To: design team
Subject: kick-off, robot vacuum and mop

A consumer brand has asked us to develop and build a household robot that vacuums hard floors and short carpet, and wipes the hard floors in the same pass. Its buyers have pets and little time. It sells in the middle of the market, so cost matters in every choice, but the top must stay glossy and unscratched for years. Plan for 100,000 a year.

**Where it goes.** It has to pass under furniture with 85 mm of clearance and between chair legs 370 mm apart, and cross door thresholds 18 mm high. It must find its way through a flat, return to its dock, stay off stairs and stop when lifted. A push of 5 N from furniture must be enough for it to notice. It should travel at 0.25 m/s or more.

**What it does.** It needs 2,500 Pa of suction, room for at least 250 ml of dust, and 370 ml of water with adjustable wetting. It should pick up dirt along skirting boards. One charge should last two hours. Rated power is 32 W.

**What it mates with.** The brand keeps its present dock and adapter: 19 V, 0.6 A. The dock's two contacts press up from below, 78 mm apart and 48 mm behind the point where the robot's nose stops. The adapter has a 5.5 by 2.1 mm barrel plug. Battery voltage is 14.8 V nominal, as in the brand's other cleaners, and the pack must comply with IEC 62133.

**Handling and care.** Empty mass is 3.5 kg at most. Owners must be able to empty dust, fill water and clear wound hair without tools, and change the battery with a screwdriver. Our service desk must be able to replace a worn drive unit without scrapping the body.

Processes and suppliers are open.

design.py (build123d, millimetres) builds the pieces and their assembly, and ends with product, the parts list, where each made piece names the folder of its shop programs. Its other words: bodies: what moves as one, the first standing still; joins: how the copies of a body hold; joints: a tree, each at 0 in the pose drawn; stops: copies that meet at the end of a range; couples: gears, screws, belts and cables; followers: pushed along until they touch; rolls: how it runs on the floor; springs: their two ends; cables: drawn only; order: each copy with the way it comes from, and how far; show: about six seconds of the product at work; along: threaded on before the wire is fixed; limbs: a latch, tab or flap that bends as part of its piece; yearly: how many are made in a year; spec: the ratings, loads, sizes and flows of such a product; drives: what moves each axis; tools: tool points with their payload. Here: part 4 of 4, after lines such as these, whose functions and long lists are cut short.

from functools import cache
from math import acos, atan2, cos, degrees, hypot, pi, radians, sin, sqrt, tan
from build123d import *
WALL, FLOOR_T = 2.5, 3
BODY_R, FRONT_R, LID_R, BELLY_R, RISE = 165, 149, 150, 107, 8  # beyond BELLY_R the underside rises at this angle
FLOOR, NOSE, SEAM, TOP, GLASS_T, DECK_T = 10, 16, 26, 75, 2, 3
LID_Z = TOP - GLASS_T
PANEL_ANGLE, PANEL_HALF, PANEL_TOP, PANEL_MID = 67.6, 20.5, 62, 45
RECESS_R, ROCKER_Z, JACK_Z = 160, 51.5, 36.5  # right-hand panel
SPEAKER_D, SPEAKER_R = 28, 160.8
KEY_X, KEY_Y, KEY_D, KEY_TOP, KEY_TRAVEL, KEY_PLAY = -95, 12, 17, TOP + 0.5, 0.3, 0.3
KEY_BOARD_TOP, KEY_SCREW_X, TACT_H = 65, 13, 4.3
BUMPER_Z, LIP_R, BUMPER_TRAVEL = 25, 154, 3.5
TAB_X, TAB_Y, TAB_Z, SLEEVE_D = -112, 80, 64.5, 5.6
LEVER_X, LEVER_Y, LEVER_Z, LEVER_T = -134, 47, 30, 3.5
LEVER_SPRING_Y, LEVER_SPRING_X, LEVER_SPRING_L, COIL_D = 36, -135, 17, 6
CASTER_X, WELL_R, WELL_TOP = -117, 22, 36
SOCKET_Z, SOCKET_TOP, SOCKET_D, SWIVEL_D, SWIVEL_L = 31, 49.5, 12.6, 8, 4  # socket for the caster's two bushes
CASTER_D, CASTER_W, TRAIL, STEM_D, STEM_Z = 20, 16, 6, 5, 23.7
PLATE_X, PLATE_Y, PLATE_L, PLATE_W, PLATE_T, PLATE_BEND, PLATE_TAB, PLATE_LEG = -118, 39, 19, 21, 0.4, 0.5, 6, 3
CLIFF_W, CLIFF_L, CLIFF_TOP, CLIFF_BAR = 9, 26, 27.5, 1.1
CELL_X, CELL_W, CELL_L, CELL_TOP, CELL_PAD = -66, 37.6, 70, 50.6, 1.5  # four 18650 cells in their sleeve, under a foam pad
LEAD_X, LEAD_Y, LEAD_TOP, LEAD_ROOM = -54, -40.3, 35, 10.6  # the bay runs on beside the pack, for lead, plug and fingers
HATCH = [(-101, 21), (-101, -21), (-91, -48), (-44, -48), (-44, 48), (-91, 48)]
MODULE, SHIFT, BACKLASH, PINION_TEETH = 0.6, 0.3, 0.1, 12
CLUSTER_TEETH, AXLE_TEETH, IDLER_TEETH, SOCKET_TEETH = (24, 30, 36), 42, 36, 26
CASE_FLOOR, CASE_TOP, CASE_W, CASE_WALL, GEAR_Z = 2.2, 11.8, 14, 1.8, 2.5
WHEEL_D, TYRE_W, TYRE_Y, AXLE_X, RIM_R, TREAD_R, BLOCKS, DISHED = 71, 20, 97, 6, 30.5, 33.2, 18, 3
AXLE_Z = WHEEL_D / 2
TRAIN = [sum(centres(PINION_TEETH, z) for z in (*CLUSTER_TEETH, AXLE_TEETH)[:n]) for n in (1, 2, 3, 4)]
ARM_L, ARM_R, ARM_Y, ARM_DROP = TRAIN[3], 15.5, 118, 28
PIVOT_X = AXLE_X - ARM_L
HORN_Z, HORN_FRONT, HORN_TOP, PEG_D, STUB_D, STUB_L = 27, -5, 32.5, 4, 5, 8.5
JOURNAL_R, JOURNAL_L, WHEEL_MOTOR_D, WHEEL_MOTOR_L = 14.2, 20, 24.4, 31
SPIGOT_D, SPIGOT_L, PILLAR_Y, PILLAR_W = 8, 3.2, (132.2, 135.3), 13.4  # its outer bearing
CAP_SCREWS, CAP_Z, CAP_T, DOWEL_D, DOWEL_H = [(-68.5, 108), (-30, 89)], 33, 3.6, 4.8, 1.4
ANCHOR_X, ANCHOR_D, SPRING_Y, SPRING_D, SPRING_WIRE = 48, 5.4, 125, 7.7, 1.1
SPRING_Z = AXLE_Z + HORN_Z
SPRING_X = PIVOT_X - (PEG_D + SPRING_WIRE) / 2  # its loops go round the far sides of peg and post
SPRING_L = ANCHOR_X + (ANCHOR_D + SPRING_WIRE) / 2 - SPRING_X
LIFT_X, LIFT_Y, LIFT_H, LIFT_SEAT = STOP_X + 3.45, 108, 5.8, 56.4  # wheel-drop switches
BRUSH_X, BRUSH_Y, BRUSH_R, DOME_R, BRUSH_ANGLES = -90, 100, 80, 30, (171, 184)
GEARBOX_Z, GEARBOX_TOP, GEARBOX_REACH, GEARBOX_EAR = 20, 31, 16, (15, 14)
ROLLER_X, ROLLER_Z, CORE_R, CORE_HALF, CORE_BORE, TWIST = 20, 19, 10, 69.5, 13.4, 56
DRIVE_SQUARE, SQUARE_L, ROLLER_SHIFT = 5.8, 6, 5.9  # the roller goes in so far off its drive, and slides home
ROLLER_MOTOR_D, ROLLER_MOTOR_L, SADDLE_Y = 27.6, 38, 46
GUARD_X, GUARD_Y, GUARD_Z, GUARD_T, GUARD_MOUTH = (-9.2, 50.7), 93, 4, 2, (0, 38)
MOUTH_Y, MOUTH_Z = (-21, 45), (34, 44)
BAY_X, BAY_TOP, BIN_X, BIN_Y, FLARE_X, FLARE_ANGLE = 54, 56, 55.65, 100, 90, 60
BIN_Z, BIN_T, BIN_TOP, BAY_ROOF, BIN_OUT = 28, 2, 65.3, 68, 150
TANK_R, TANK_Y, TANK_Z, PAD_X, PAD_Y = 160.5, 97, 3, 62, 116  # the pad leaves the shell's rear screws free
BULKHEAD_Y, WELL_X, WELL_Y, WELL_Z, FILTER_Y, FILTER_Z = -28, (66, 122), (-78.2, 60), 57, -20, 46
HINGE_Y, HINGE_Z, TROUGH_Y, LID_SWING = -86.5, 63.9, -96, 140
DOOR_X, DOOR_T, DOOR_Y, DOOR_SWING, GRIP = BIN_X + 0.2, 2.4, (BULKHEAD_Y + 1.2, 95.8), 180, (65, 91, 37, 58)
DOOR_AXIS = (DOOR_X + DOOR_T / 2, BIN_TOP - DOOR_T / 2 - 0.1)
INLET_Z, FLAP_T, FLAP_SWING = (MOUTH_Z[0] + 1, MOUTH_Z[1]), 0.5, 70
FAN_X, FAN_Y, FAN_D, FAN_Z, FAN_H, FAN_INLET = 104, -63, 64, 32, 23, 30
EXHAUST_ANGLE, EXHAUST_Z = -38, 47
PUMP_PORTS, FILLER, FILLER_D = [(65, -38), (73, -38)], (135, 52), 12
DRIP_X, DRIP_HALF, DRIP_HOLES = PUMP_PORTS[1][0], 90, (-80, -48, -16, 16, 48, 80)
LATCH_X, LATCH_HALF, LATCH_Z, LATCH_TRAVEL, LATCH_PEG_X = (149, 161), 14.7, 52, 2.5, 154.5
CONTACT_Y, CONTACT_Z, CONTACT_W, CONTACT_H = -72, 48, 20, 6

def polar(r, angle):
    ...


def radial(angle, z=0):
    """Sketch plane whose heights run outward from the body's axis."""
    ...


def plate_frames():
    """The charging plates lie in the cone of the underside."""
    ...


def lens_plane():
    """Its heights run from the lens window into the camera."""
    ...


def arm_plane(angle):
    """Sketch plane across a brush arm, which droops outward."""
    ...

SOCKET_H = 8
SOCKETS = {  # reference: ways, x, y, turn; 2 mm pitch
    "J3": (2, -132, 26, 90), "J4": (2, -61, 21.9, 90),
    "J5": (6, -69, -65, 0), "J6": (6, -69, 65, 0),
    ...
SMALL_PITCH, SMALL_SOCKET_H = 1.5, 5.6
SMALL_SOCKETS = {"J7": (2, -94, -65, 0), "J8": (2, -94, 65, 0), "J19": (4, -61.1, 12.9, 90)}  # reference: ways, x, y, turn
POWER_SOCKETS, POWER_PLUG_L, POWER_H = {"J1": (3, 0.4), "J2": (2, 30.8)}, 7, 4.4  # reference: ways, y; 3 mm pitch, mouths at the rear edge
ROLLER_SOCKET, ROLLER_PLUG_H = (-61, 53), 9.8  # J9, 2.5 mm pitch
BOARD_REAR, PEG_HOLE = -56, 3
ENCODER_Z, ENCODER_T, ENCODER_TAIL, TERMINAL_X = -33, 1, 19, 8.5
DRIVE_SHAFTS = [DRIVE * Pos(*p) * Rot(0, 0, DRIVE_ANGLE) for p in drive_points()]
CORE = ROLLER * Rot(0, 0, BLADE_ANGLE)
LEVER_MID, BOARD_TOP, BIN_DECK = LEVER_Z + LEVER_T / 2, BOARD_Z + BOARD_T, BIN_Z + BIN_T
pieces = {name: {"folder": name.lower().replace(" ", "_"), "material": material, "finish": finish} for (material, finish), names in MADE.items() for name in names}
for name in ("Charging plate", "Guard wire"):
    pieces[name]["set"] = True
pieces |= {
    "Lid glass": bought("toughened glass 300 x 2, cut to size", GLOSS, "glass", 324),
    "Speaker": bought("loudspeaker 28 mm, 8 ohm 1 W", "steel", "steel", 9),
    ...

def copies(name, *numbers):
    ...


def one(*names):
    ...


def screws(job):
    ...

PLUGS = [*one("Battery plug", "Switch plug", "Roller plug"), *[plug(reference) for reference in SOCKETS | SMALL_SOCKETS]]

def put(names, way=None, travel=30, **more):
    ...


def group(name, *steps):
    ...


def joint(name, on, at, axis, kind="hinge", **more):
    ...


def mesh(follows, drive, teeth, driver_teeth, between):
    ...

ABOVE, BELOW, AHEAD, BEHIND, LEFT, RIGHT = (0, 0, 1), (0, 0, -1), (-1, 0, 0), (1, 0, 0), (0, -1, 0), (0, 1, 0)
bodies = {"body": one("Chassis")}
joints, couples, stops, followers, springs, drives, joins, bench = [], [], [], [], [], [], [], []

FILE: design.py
for n, s, side in ((1, -1, "left"), (2, 1, "right")):
    c = lambda name: f"{name}-{n}"
    case, cover, cap, base = one(*[f"{side.title()} {name}" for name in ("gear case", "gear cover", "pivot cap", "wheel cover")])
    pins, bushes, motor_screws, tufts = (copies(name, *range(k * n - k + 1, k * n + 1)) for name, k in (("Gear pin", 3), ("Bush", 2), ("Motor screw", 2), ("Bristle tuft", 3)))
    arm, wheel, rotor, brush, lever, lift = (f"{side} {name}" for name in ("arm", "wheel", "rotor", "brush", "lever", "lift switch"))
    gears, key = [f"{side} {name} gear" for name in ("first", "second", "third")], ("dock key", "start key")[n - 1]
    out, inward, y = (0, s, 0), (0, -s, 0), s * (ARM_Y + CASE_W / 2)
    bodies |= {
        arm: [case, cover, c("Wheel motor"), c("Encoder board"), *pins, *bushes, *motor_screws, *screws(arm)],
        wheel: [c("Wheel hub"), c("Tyre"), c("Axle"), c("Axle gear")],
        gears[0]: [c("First gear")], gears[1]: [c("Second gear")], gears[2]: [c("Third gear")],
        rotor: [c("Wheel armature"), c("Motor pinion"), c("Encoder magnet")],
        brush: [c("Brush shaft"), c("Brush hub"), *tufts],
        lever: [c("Bumper lever")], lift: [c("Lift plunger")], key: [c("Key"), c("Tact plunger")],
    }
    joints += [
        joint(arm, "body", (PIVOT_X, s * ARM_Y, AXLE_Z), RIGHT, range=[0, ARM_DROP], lifted=True),
        joint(wheel, arm, (AXLE_X, y, AXLE_Z), LEFT),
        *[joint(g, arm, (PIVOT_X + x, y, AXLE_Z), LEFT) for g, x in zip(gears, TRAIN)],
        joint(rotor, arm, (PIVOT_X, s * (ARM_Y - WHEEL_MOTOR_L / 2), AXLE_Z), LEFT),
        joint(brush, "body", (BRUSH_X, s * BRUSH_Y, GEARBOX_Z), (0, 0, s)),
        joint(lever, "body", (LEVER_X, s * LEVER_Y, LEVER_MID), (0, 0, s), range=[0, 9]),
        joint(lift, "body", (LIFT_X - 2, s * (LIFT_Y + 2.6), LIFT_SEAT + LIFT_H / 2), BEHIND, "slide", range=[0, 1.2]),
        joint(key, "body", (KEY_X, s * KEY_Y, LID_Z), BELOW, "slide", range=[-KEY_PLAY, KEY_TRAVEL], holds_by="hand"),  # the key lies loose on the switch's sprung plunger; they move as one
    ]
    couples += [
        mesh(gears[2], wheel, PINION_TEETH, AXLE_TEETH, [c("Third gear"), c("Axle gear")]),
        mesh(gears[1], gears[2], PINION_TEETH, CLUSTER_TEETH[2], [c("Second gear"), c("Third gear")]),
        mesh(gears[0], gears[1], PINION_TEETH, CLUSTER_TEETH[1], [c("First gear"), c("Second gear")]),
        mesh(rotor, gears[0], PINION_TEETH, CLUSTER_TEETH[0], [c("Motor pinion"), c("First gear")]),
    ]
    stops += [
        {"joint": arm, "at": 0, "between": [case, "Top shell-1"]}, {"joint": arm, "at": ARM_DROP, "between": [case, cap]},
        {"joint": key, "at": -KEY_PLAY, "between": [c("Key"), "Key insert-1"]}, {"joint": key, "at": KEY_TRAVEL, "between": [c("Tact plunger"), c("Tact switch")]},
    ]
    followers += [{"joint": lever, "between": [c("Bumper lever"), "Bumper strip-1"], "toward": -1}, {"joint": lift, "between": [c("Lift plunger"), case], "toward": -1}]
    springs += [
        {"copy": c("Wheel spring"), "from": [arm, [SPRING_X, s * SPRING_Y, SPRING_Z]], "to": ["body", [SPRING_X + SPRING_L, s * SPRING_Y, SPRING_Z]]},
        {"copy": c("Lever spring"), "from": [lever, [LEVER_SPRING_X, s * LEVER_SPRING_Y, LEVER_MID]], "to": ["body", [LEVER_SPRING_X + LEVER_SPRING_L, s * LEVER_SPRING_Y, LEVER_MID]]},
    ]
    drives += [
        {"joint": wheel, "by": [c("Wheel motor"), c("Wheel armature")], "rated": 0.12, "peak": 0.45, "speed": 450},
        {"joint": brush, "by": [c("Brush gearmotor"), c("Brush shaft")], "rated": 0.03, "peak": 0.1, "speed": 900},
    ]
    joins += [
        [bushes[0], case, "press"], [bushes[1], cover, "press"], *[[pin, case, "press"] for pin in pins], [c("Encoder board"), c("Wheel motor"), "solder"],
        [c("Motor pinion"), c("Wheel armature"), "press"], [c("Encoder magnet"), c("Wheel armature"), "press"],
        [c("Axle gear"), c("Axle"), "press"], [c("Wheel hub"), c("Axle"), "press"], [c("Tyre"), c("Wheel hub"), "overmould"],
        [c("Brush hub"), c("Brush shaft"), "press"], *[[t, c("Brush hub"), "glue"] for t in tufts],
        [c("Lift switch"), cap, "glue"], [c("Tact switch"), "Key board-1", "solder"], [c("Charging plate"), "Chassis-1", "stake"],
        [c("Guard wire"), "Roller guard-1", "stake"], [c("Bristle row"), "Roller core-1", "glue"], [c("Caster bush"), "Chassis-1", "press"],
        [c("Hinge pin"), "Dust box top-1", "press"], [c("Hose"), "Pump-1", "press"], [c("Hose"), "Dust box-1", "press"], [c("Hook tape"), "Water tank-1", "glue"],
        [c("Hook tape"), "Mop pad-1", "sew"],  # the pad's loops hold on the hooks, and it peels off for washing
    ]
    bench += [
        group(f"{side} axle", put(c("Axle")), put(c("Axle gear"), out)),
        group(f"{side} cover", put(cover), put(bushes[1], inward)),
        group(wheel, put(c("Wheel hub")), put(c("Tyre"), out)),
        group(arm, put(case), put(bushes[0], inward), put(pins, out), put([c("Wheel motor"), c("Wheel armature")], inward, 50), put(motor_screws, out), put(c("Motor pinion"), out),
              put([c("First gear"), c("Third gear")], out), put(c("Second gear"), out), put(f"@{side} axle", out, 45), put(f"@{side} cover", out), put(screws(arm), out),
              put(c("Encoder board"), inward), put(c("Encoder magnet"), inward), put(f"@{wheel}", inward)),
        group(f"{side} cap", put(cap), put([c("Lift switch"), c("Lift plunger")], ABOVE)),
        group(f"{side} module", put(base), put(f"@{arm}", path=[[0, -s * (SPIGOT_L + 0.3), 0], [0, 0, 70]]),
              put(f"@{side} cap", path=[[0, 0, DOWEL_H + 0.2], [0, -s * (STUB_L + 1), 0], [0, 0, 45]]), put(screws(f"{side} cap"), ABOVE)),
        group(brush, put(c("Brush hub")), *[put(t, arm_plane(BRUSH_ANGLES[n - 1] + 120 * k).z_dir, 15) for k, t in enumerate(tufts)]),
    ]

BIN = [*one("Dust box", "Dust box top", "Mesh filter", "Pleated filter", "Filter seal", "Blower", "Pump", "Water tank", "Drip strip", "Filler plug", "Mop pad", "Pad binding", "Bin contacts", "Latch spring"),
       *[f"{name}-{n}" for name in ("Hinge pin", "Fan gasket", "Hose", "Hook tape") for n in (1, 2)], *screws("box top")]
bodies |= {
    "bumper": [*one("Bumper", "Bumper window", "Bumper strip", "Sensor strip"), *screws("bumper strip")],
    "caster": one("Caster bowl", "Caster stem", "Caster ring", "Caster pin"), "caster roller": one("Caster roller"),
    "roller": [*one("Roller core", "Roller drive end", "Roller idle end", "Roller pin", "Cap bearing inner", "Drive bearing inner", "Socket gear", "Roller blade"), *copies("Bristle row", 1, 2)],
    "roller idler": ["Idler gear-1"], "roller gear": ["Third gear-3"], "roller rotor": ["Roller armature-1", "Motor pinion-3"],
    "container": BIN, "fan": one("Impeller"), "filter lid": one("Filter lid", "Lid seal"), "latch": one("Latch key"),
    "dust door": one("Dust door", "Door seal", "Inlet flap"),
}
drive_at = lambda k, z: tuple((DRIVE_SHAFTS[k] * Pos(0, 0, z)).position)
joints += [
    # The sprung levers hold the bumper out, and what it runs into pushes it in
    joint("bumper", "body", (TAB_X, 0, TAB_Z), BEHIND, "slide", range=[0, BUMPER_TRAVEL], holds_by="load"),  # it also yaws in its slots, and then trips one lever only
    joint("caster", "body", (CASTER_X, 0, (SOCKET_Z + SOCKET_TOP) / 2), ABOVE, holds_by="load"),
    joint("caster roller", "caster", (CASTER_X + TRAIL, 0, CASTER_D / 2), LEFT),
    joint("roller", "body", (ROLLER_X, 0, ROLLER_Z), LEFT),
    joint("roller idler", "body", drive_at(2, 7), LEFT), joint("roller gear", "body", drive_at(1, 7), LEFT), joint("roller rotor", "body", drive_at(0, -15), LEFT),
    joint("container", "body", (FLARE_X, 0, BIN_Z), BEHIND, "slide", range=[0, BIN_OUT], comes_out=True, after={"latch": LATCH_TRAVEL}),
    joint("fan", "container", (FAN_X, FAN_Y, FAN_Z + 3), ABOVE),
    joint("filter lid", "container", (sum(WELL_X) / 2, HINGE_Y, HINGE_Z), BEHIND, range=[0, LID_SWING], after={"latch": LATCH_TRAVEL, "container": BIN_OUT}, holds_by=one("Lid seal", "Dust box top")),
    joint("dust door", "container", (DOOR_AXIS[0], sum(DOOR_Y) / 2, DOOR_AXIS[1]), RIGHT, range=[0, DOOR_SWING], after={"latch": LATCH_TRAVEL, "container": BIN_OUT}, holds_by=one("Door seal", "Dust box")),
    joint("latch", "container", (LATCH_PEG_X, 0, LATCH_Z), BELOW, "slide", range=[0, LATCH_TRAVEL]),
]
couples += [
    mesh("roller idler", "roller", IDLER_TEETH, SOCKET_TEETH, ["Idler gear-1", "Socket gear-1"]),
    mesh("roller gear", "roller idler", PINION_TEETH, IDLER_TEETH, ["Third gear-3", "Idler gear-1"]),
    mesh("roller rotor", "roller gear", PINION_TEETH, CLUSTER_TEETH[2], ["Motor pinion-3", "Third gear-3"]),
]
stops += [
    *[{"joint": "bumper", "at": at, "between": one("Bumper", "Top shell")} for at in (0, BUMPER_TRAVEL)],
    {"joint": "latch", "at": 0, "between": one("Latch key", "Dust box top")}, {"joint": "latch", "at": LATCH_TRAVEL, "between": one("Latch key", "Dust box")},
    *[{"joint": "filter lid", "at": at, "between": one("Filter lid", "Dust box top")} for at in (0, LID_SWING)],
    {"joint": "dust door", "at": 0, "between": one("Dust door", "Dust box")}, {"joint": "dust door", "at": DOOR_SWING, "between": one("Dust door", "Dust box top")},
    {"joint": "container", "at": 0, "between": one("Dust box", "Chassis")},
]
springs += [{"copy": "Latch spring-1", "from": ["container", [LATCH_PEG_X, 0, BIN_DECK]], "to": ["latch", [LATCH_PEG_X, 0, LATCH_Z]]}]
drives += [
    {"joint": "roller", "by": one("Roller motor", "Roller armature"), "rated": 0.05, "peak": 0.2, "speed": 6600},
    {"joint": "fan", "by": one("Blower", "Impeller"), "rated": 0.007, "peak": 0.012, "speed": 90000},
]
joins += [[*one(a, b), how] for a, b, how in (
    ("Lid glass", "Top shell", "glue"), ("Camera dish", "Top shell", "glue"), ("Lens window", "Camera dish", "glue"), ("Key insert", "Top shell", "glue"), ("Light guide", "Key insert", "glue"),
    ("Speaker", "Speaker panel", "glue"), ("Main switch", "Switch panel", "snap"), ("Bumper window", "Bumper", "glue"), ("Sensor strip", "Bumper window", "glue"),
    ("Caster stem", "Caster bowl", "press"), ("Caster pin", "Caster bowl", "press"), ("Caster ring", "Caster stem", "snap"),
    ("Drive bearing outer", "Roller case", "glue"), ("Drive bearing inner", "Socket gear", "press"),
    ("Roller blade", "Roller core", "overmould"), ("Roller drive end", "Roller core", "glue"), ("Roller idle end", "Roller core", "glue"), ("Roller pin", "Roller idle end", "press"),
    ("Cap bearing inner", "Roller pin", "press"), ("Cap bearing outer", "Roller cap", "press"), ("Roller guard", "Chassis", "snap"),
    ("Battery connector", "Chassis", "snap"), ("Mouth gasket", "Chassis", "glue"), ("Bay contacts", "Chassis", "glue"), ("Bin contacts", "Dust box", "glue"), ("Battery pad", "Chassis", "glue"),
    ("Water tank", "Dust box", "weld"), ("Drip strip", "Water tank", "weld"),  # ultrasonic
    ("Filler plug", "Dust box", "press"), ("Fan gasket", "Dust box", "glue"), ("Blower", "Fan gasket", "glue"),
    ("Filter seal", "Pleated filter", "glue"), ("Lid seal", "Filter lid", "glue"), ("Door seal", "Dust door", "glue"), ("Inlet flap", "Dust door", "glue"), ("Pad binding", "Mop pad", "sew"),
)]
joins += [
    ["Motor pinion-3", "Roller armature-1", "press"], ["Fan gasket-2", "Dust box top-1", "glue"], *[[pin, "Roller case-1", "press"] for pin in copies("Gear pin", 7, 8)],
    *[[f"Cliff window-{n}", "Chassis-1", "glue"] for n in (1, 2, 3)], *[[f"Cliff board-{n}", f"Cliff window-{n}", "glue"] for n in (1, 2, 3)],
    *[[p, "Main board-1", "solder"] for p in PLUGS],
]

both = lambda *names: [f"{name}-{n}" for name in names for n in (1, 2)]
outward = lambda angle, way=1: (*polar(way, angle), 0)
roller_way = lambda a: tuple((CORE * Rot(0, 0, a)).x_axis.direction)
order = [
    *bench,
    group("caster", put("Caster bowl-1"), put("Caster stem-1", ABOVE), put("Caster ring-1", AHEAD, 8), put("Caster roller-1", BELOW), put("Caster pin-1", LEFT, 40)),
    group("roller drive", put("Roller case-1"), put(one("Drive bearing outer", "Drive bearing inner"), RIGHT), put(copies("Gear pin", 7, 8), RIGHT),
          put(one("Roller motor", "Roller armature"), LEFT), put(copies("Motor screw", 5, 6), RIGHT), put("Motor pinion-3", RIGHT), put("Third gear-3", RIGHT),
          put("Idler gear-1", RIGHT), put("Socket gear-1", RIGHT), put("Roller case cover-1", RIGHT), put(screws("roller case"), RIGHT)),
    group("roller", put("Roller core-1"), put("Roller blade-1", roller_way(0)), *[put(name, roller_way(a)) for name, a in zip(both("Bristle row"), (90, 270))],
          put("Roller drive end-1", RIGHT), put("Roller idle end-1", LEFT), put("Roller pin-1", LEFT), put(one("Cap bearing inner", "Cap bearing outer"), LEFT), put("Roller cap-1", LEFT)),
    group("guard", put("Roller guard-1"), put(both("Guard wire"), BELOW), put("Scraper lip-1", ABOVE), put("Lip clamp-1", ABOVE), put(screws("lip"), BELOW)),
    group("main board", put("Main board-1"), put(PLUGS, ABOVE)),
    group("key board", put("Key board-1"), *[put([f"Tact switch-{n}", f"Tact plunger-{n}"], ABOVE) for n in (1, 2)]),
    group("key insert", put("Key insert-1"), put("Light guide-1", BELOW)),
    group("dish", put("Camera dish-1"), put("Lens window-1", -lens_plane().z_dir, 12)),
    group("speaker panel", put("Speaker panel-1"), put("Speaker-1", outward(-PANEL_ANGLE, -1))),
    group("switch panel", put("Switch panel-1"), put(one("Main switch", "Charging socket"), outward(PANEL_ANGLE)), put("Socket nut-1", outward(PANEL_ANGLE, -1))),
    group("window", put("Bumper window-1"), put("Sensor strip-1", BEHIND)),
    group("bumper", put("Bumper-1"), put("@window", BELOW, 50)),
    group("top", put("Top shell-1"), put(["@dish", "@key insert"], ABOVE), put("Lid glass-1", ABOVE), put(both("Key"), BELOW), put("@key board", BELOW), put(screws("key board"), BELOW),
          put("Camera-1", BELOW), put(screws("camera"), BELOW),
          put(["@speaker panel", "@switch panel"], BELOW, 50), put("@bumper", BELOW, 60), put(screws("tabs"), BELOW)),
    group("filter", put("Pleated filter-1"), put("Filter seal-1", BELOW)), group("filter lid", put("Filter lid-1"), put("Lid seal-1", BELOW)),
    group("box top", put("Dust box top-1"), put("Fan gasket-2", BELOW), put("Mesh filter-1", ABOVE), put("@filter", ABOVE), put("@filter lid", ABOVE),
          put("Hinge pin-1", AHEAD), put("Hinge pin-2", BEHIND)),
    group("tank", put("Water tank-1"), put("Drip strip-1", BELOW)), group("pump", put("Pump-1"), put(both("Hose"), BELOW)), group("pad", put("Mop pad-1"), put("Pad binding-1", BELOW)),
    group("door", put("Dust door-1"), put(one("Door seal", "Inlet flap"), BEHIND)),
    # The tank is welded to the bare box: it lies in the anvil, and the horn bears on the box's floor, 2 mm from the seam
    group("container", put("Dust box-1"), put("@tank", BELOW), put("Bin contacts-1", AHEAD), put("@pump", ABOVE, 50), put(one("Fan gasket", "Latch spring"), ABOVE, 50),
          put(one("Blower", "Impeller"), ABOVE, 50), put("Latch key-1", ABOVE), put("@door", ABOVE, 50), put("@box top", ABOVE), put(screws("box top"), ABOVE),
          put("Filler plug-1", ABOVE), put(both("Hook tape"), BELOW), put("@pad", BELOW)),
    put("Chassis-1"),
    *[put(name, -f.z_axis.direction) for name, f in zip(both("Charging plate"), plate_frames())], put(one("Battery connector", "Battery pad"), BELOW, 50),
    put(copies("Cliff window", 1, 2, 3), ABOVE), put(copies("Cliff board", 1, 2, 3), ABOVE), put(one("Bay contacts", "Mouth gasket"), BEHIND),
    put("Caster bush-1", BELOW), put("Caster bush-2", ABOVE), put("@caster", BELOW, 50),
    put(both("Bumper lever"), ABOVE), put(screws("levers"), ABOVE), put(both("Lever spring"), ABOVE), put(both("Optical switch"), BEHIND, 8), put(screws("optical switches"), ABOVE),
    put(["@left module", "@right module"], BELOW, 80), put(screws("wheel covers"), BELOW),
    put(both("Wheel spring"), ABOVE),
    put("@roller drive", ABOVE, 70), put(screws("roller drive"), ABOVE),
    put(both("Felt washer"), ABOVE), *[put([f"Brush gearmotor-{n}", f"Brush shaft-{n}"], ABOVE, 60) for n in (1, 2)], put(screws("gearmotors"), ABOVE),
    put("@main board", ABOVE), put(screws("main board"), ABOVE),
    put("@container", BEHIND, BIN_OUT),
    put("@top", ABOVE, 70), put(screws("shell"), BELOW, 60), put("Bumper strip-1", BELOW, 60), put(screws("bumper strip"), BELOW, 60),
    put("Battery-1", BELOW, 50), put("Battery cover-1", turn={"at": [HATCH[3][0], 0, FLOOR + FLOOR_T], "axis": list(LEFT), "angle": 12}, path=[[-4, 0, -0.8], [0, 0, -30]]),
    put(screws("battery cover"), BELOW),
    put("@roller", path=[[0, -ROLLER_SHIFT, 0], [0, 0, -50]]),
    put("@guard", BELOW), put(["@left brush", "@right brush"], BELOW),
]

# Electrics
# VBAT: the pack, 14.8 V, 5.8 A at the most, through J1, a 7 A fuse and the main switch (J2), which cuts every drive.
# VIN: 19 V, 0.6 A from the dock's plates (J3) or the side socket (J4), through a diode each to the charger.
# Charger: a CN3704 holds 0.6 A and 16.8 V by itself, through the main switch, and watches the pack's thermistor; the controller only reads its state.
# 3V3: step-down converter on the main board, 0.8 A, for controller, radio, camera and sensors; battery or VIN feeds it through a diode each.
# Wheel motors and their Hall encoders: one DRV8870 bridge each, limited to 0.5 A for the gears' sake, J5 and J6.
# Roller: a third DRV8870, limited to 2.5 A, on the 3 A plug J9.
# Side brushes (0.4 A, J7 and J8): one MOSFET each, with a shunt by which the controller finds a stall.
# Fan (1.2 A) and pump (J10, through the bay's contacts): one MOSFET each.
# Cliff sensors J11 to J13: the controller pulses their emitters and subtracts a dark reading; a broken lead reads as a drop.
# Bumper strip J14: three pulsed emitter lines by three receiver lines, and a left and a right dock receiver.
# Other inputs: optical switches J15 and J16, pulsed with the cliff sensors, lift switches J17 and J18, keys J19, camera J20. Loudspeaker: J21.
# Keying: each kind of socket that carries VBAT has a series and pin count of its own. The 3-way sensor plugs share one pin-out; the lift switches leave pin 1 empty.
# The leads into the top shell and the bumper have service loops, so that these are plugged in while they are held 100 mm above the chassis.


def cable(d, colour, *points):
    """A lead through points; a body's name holds for the points after it."""
    body, stations = "body", []
    for p in points:
        if isinstance(p, str):
            body = p
        else:
            stations.append((body, Vector(p)))
    way = lambda k: sum(((b[1] - a[1]).normalized() for a, b in zip(stations[max(k - 1, 0):k + 1], stations[max(k - 1, 0) + 1:k + 2])), Vector()).normalized()
    return {"d": d, "finish": f"{colour} rubber", "through": [[body, list(at), list(way(k))] for k, (body, at) in enumerate(stations)]}


def top_of(reference, pin=0):
    series, height = (SOCKETS, SOCKET_H) if reference in SOCKETS else (SMALL_SOCKETS, SMALL_SOCKET_H)
    _, x, y, turn = series[reference]
    return (x + pin * (turn == 0), y + pin * (turn != 0), BOARD_TOP + height + 0.5)


def on_panel(side, r, across, z):
    return tuple(radial(side * PANEL_ANGLE, z).from_local_coords((across, 0, r)))


def behind_plug(reference, pin):
    ways, y = POWER_SOCKETS[reference]
    return (BOARD_REAR + POWER_PLUG_L, y + 1.5 * (ways - 1) * pin, BOARD_TOP + POWER_H / 2)


POLES = ((1, "red"), (-1, "black"))
cables = []
for n, s, side in ((0, -1, "left"), (1, 1, "right")):
    at = lambda *points: [(x, s * y, z) for x, y, z in points]
    for k, colour in POLES:
        cables += [
            cable(1.8, colour, top_of(f"J{5 + n}", 3 * k), *at((-62 + 2 * k, 75, 65.5), (-52 + 2 * k, 80, 62)), f"{side} arm", *at((PIVOT_X + 3 * k, 83, AXLE_Z + ENCODER_TAIL - 2))),
            cable(0.9, colour, top_of(f"J{7 + n}", k * SMALL_PITCH / 2), *at((-94 + k, 73, 63.5), (-91 + 3 * k, 80, 59), (BRUSH_X + 6 * k, 83, 52))),
            cable(1.2, colour, top_of(f"J{12 + n}", 2 * k), *at((-80 + k, 80, 63), (-76 + k, 108, 54), (-66, 127, 52 + k), (-57, 139, 48 + k), (-50 + k, 143, 39)), (-48 + k, s * 143.4, CLIFF_TOP + ENCODER_T)),
            cable(1, colour, top_of(f"J{15 + n}", 2 * k * s), *at((-138, 41 + k, 62), (-139.5, 40 + k, 54), (-134, 44 + k, 46), (-122, 47 + k, 42), (-117, 47 + k, 37.6))),
            cable(1, colour, top_of(f"J{17 + n}", 1 + k), *at((-101 + k, 80, 65), (-80, 90 + k, 65), (-50, 93 + k, 63), (-34 - k, 94 + k, 60.5), (LIFT_X - 1.5 * k, LIFT_Y - 6.4, LIFT_SEAT + LIFT_H / 2))),
        ]
    cables.append(cable(1.2, POLES[n][1], top_of("J3", s), (-139.5, 24 + s, 63), (-139.5, 20 + s, 51), *[(-139, 0, 46)][n:], *at((-133, 21, 46), (-115, 30, 43), (-110.5, 36, 32)),
                        tuple((plate_frames()[n] * Pos(PLATE_L / 2 - 2.4, 0, FLOOR_T + PLATE_T)).position)))
for k, colour in POLES:
    terminal = (DRIVE_SHAFTS[0] * Pos(-k * TERMINAL_X, 0, -ROLLER_MOTOR_L - 3.4)).position
    rear_run = lambda s, z: [(13, s * 46, 51 + z), (35, s * 70, 53 + z), (47, s * 88, 60 + z), (48.3, s * 106, 61 + z), (55, s * 118, 57 + z)]
    cables += [
        cable(1.6, colour, (-57, -CELL_L / 2, 29 + k), (-63, LEAD_Y, 30 + k), (-75, -42, 31 + k), (-82 - k, -42, 23), (-75, -42, 15 - k), (-61, LEAD_Y - k, 14.5), (LEAD_X + 2 * k, LEAD_Y, LEAD_TOP - 15)),
        cable(1.6, colour, behind_plug("J1", k), (-41 + 2 * k, -7 + k, 58), (-41 + k, -28, 57), (-48 + k, -39 - k, 53), (LEAD_X + 1.5 + k, LEAD_Y, LEAD_TOP + 9.5)),
        cable(1.6, colour, behind_plug("J2", k), (-39, 31 + k, 54), (-30, 31 + k, 42), (-22, 30 + k, 27), (-10, 28 + k, 31), (-3, 29 + k, 45), *rear_run(1, k), on_panel(1, RECESS_R - 17.1, -3.5 * k, ROCKER_Z)),
        cable(1.2, colour, top_of("J4", k), (-48, 23 + k, 63), (-31, 24 + k, 44), (-22, 24 + k, 27), (-10, 23 + k, 30), (-2, 25 + k, 44.5), *rear_run(1, k - 2), (56 + k, 125, 44), on_panel(1, RECESS_R - 13, -2 * k, JACK_Z)),
        cable(1.4, colour, (ROLLER_SOCKET[0], ROLLER_SOCKET[1] + 1.25 * k, BOARD_TOP + ROLLER_PLUG_H + 0.5), (-50, 48 + k, 67), (-34, 37 + k, 59 + 2 * k), (terminal.X - 6, 31.5, terminal.Z + 1), tuple(terminal)),
        cable(1.8, colour, top_of("J10", 2 * k), (-46, -35 + k, 61), (0, -44 + k, 50), (32, -68 + 2 * k, 48), (BAY_X - 4.9, CONTACT_Y + 4 * k, CONTACT_Z)),
        cable(1.2, colour, top_of("J11", 2 * k), (-140, k, 62), (-144, 6 + k, 48), (-147, 9.6 + k, CLIFF_TOP + ENCODER_T)),
        cable(2, colour, top_of("J14", 4 * k), (-139, -28 + 2 * k, 63), (-141, -30 + k, 54 + k), (-146, -12, 55 + k), (-146, 15, 55 + k), (-140, 42, 56 + k), (-138, 52, 51), (-141, 42, 46 - k), (-146.5, 24, 46 - k),
              "bumper", (-151, -3, 46 - k), (-161.4, -12 + k, 46)),
        cable(1.2, colour, top_of("J19", k * SMALL_PITCH), (-50, 13 + k, 63), (-31, 12 + k, 44), (-23, 10 + k, 26), (-9, 10 + k, 30), (-14, 15 + k, 48), (-32, 18 + k, 54), (-48, 18 + k, 64),
              (-61, 18 + k, 67), (-72, KEY_Y + 2 * k, 67), (KEY_X + 15, KEY_Y + 2 * k, KEY_BOARD_TOP + 0.7)),
        cable(1.6, colour, top_of("J20", 3 * k), (-49, -20 + k, 63), (-31, -22 + k, 44), (-27, -22 + k, 27), (-17, -22 + k, 20), (-8, -22 + k, 31), (3, -22 + k, 47), (22 - k, -13, 51), (17, -5 + k, 56)),
        cable(1, colour, top_of("J21", k), (-46, -52 + k, 62), (-30, -51 + k, 43), (-21, -52 + k, 27), (-9, -52 + k, 36), *rear_run(-1, k), on_panel(-1, SPEAKER_R - 7, 4 * k, PANEL_MID)),
        cable(1.4, colour, "container", (BIN_X + 4.7, CONTACT_Y - 4 + 2 * k, CONTACT_Z), (66, -75 + 2 * k, 46), (73.5, -73 + 2 * k, 43)),
        cable(1, colour, "container", (BIN_X + 4.7, CONTACT_Y + 4 + 2 * k, CONTACT_Z), (65 - k, -63, 49), (69 - 2 * k, -43.7, 52)),
    ]

product = {
    "name": "Robot vacuum and mop",
    "yearly": 100000,
    "pieces": pieces,
    "bodies": bodies,
    "joins": joins,
    "joints": joints,
    "couples": couples,
    "stops": stops,
    "followers": followers,
    "limbs": [{"name": "flap", "of": "Inlet flap-1", "box": [[MOUTH_Y[0] - 2, INLET_Z[0] - 2, -1], [MOUTH_Y[1] + 2, INLET_Z[1], 1]],
               "at": [DOOR_X + DOOR_T + FLAP_T / 2, 0, INLET_Z[1]], "axis": list(LEFT), "range": [0, FLAP_SWING]}],
    "springs": springs,
    "drives": drives,
    "cables": cables,
    "rolls": {"along": list(AHEAD), "wheels": [["left wheel", "Tyre-1"], ["right wheel", "Tyre-2"], ["caster roller", "Caster roller-1"]]},
    "tools": [{"on": "Water tank-1", "at": [100, 0, 16], "payload_kg": 0.37}],
    "order": order,
    "show": [
        {"move": {"start key": KEY_TRAVEL}, "seconds": 0.3},
        {"move": {"start key": 0}, "seconds": 0.2},
        {"move": {"roll": 300, "left brush": 1080, "right brush": 1080, "roller": 2880, "fan": 7200}, "seconds": 2.6, "steady": True},
        {"move": {"bumper": BUMPER_TRAVEL}, "seconds": 0.3},
        {"move": {"bumper": 0, "roll": 150, "caster": 180, "left brush": 1440, "right brush": 1440, "roller": 3960, "fan": 10800}, "seconds": 1.4},
        {"move": {"latch": LATCH_TRAVEL}, "seconds": 0.3},
        {"move": {"container": BIN_OUT}, "seconds": 0.8},
        {"move": {"dust door": 120}, "seconds": 0.5},
    ],
    "spec": {"size": [None, 2 * BODY_R, TOP], "grams": 3000, "volts": 14.8, "watts": 32, "run_hours": 2, "flows": [
        {"of": "water", "bar": 0.2, "in": [*FILLER, BIN_Z - 4], "out": [DRIP_X, DRIP_HOLES[3], TANK_Z + 0.5], "bore": 1},
        {"of": "air", "bar": 0.025, "in": [ROLLER_X + 15, 0, GUARD_Z + 1], "out": [*polar(BODY_R - 5, EXHAUST_ANGLE), EXHAUST_Z], "open": {"flap": FLAP_SWING}, "bore": 3},
    ]},
}
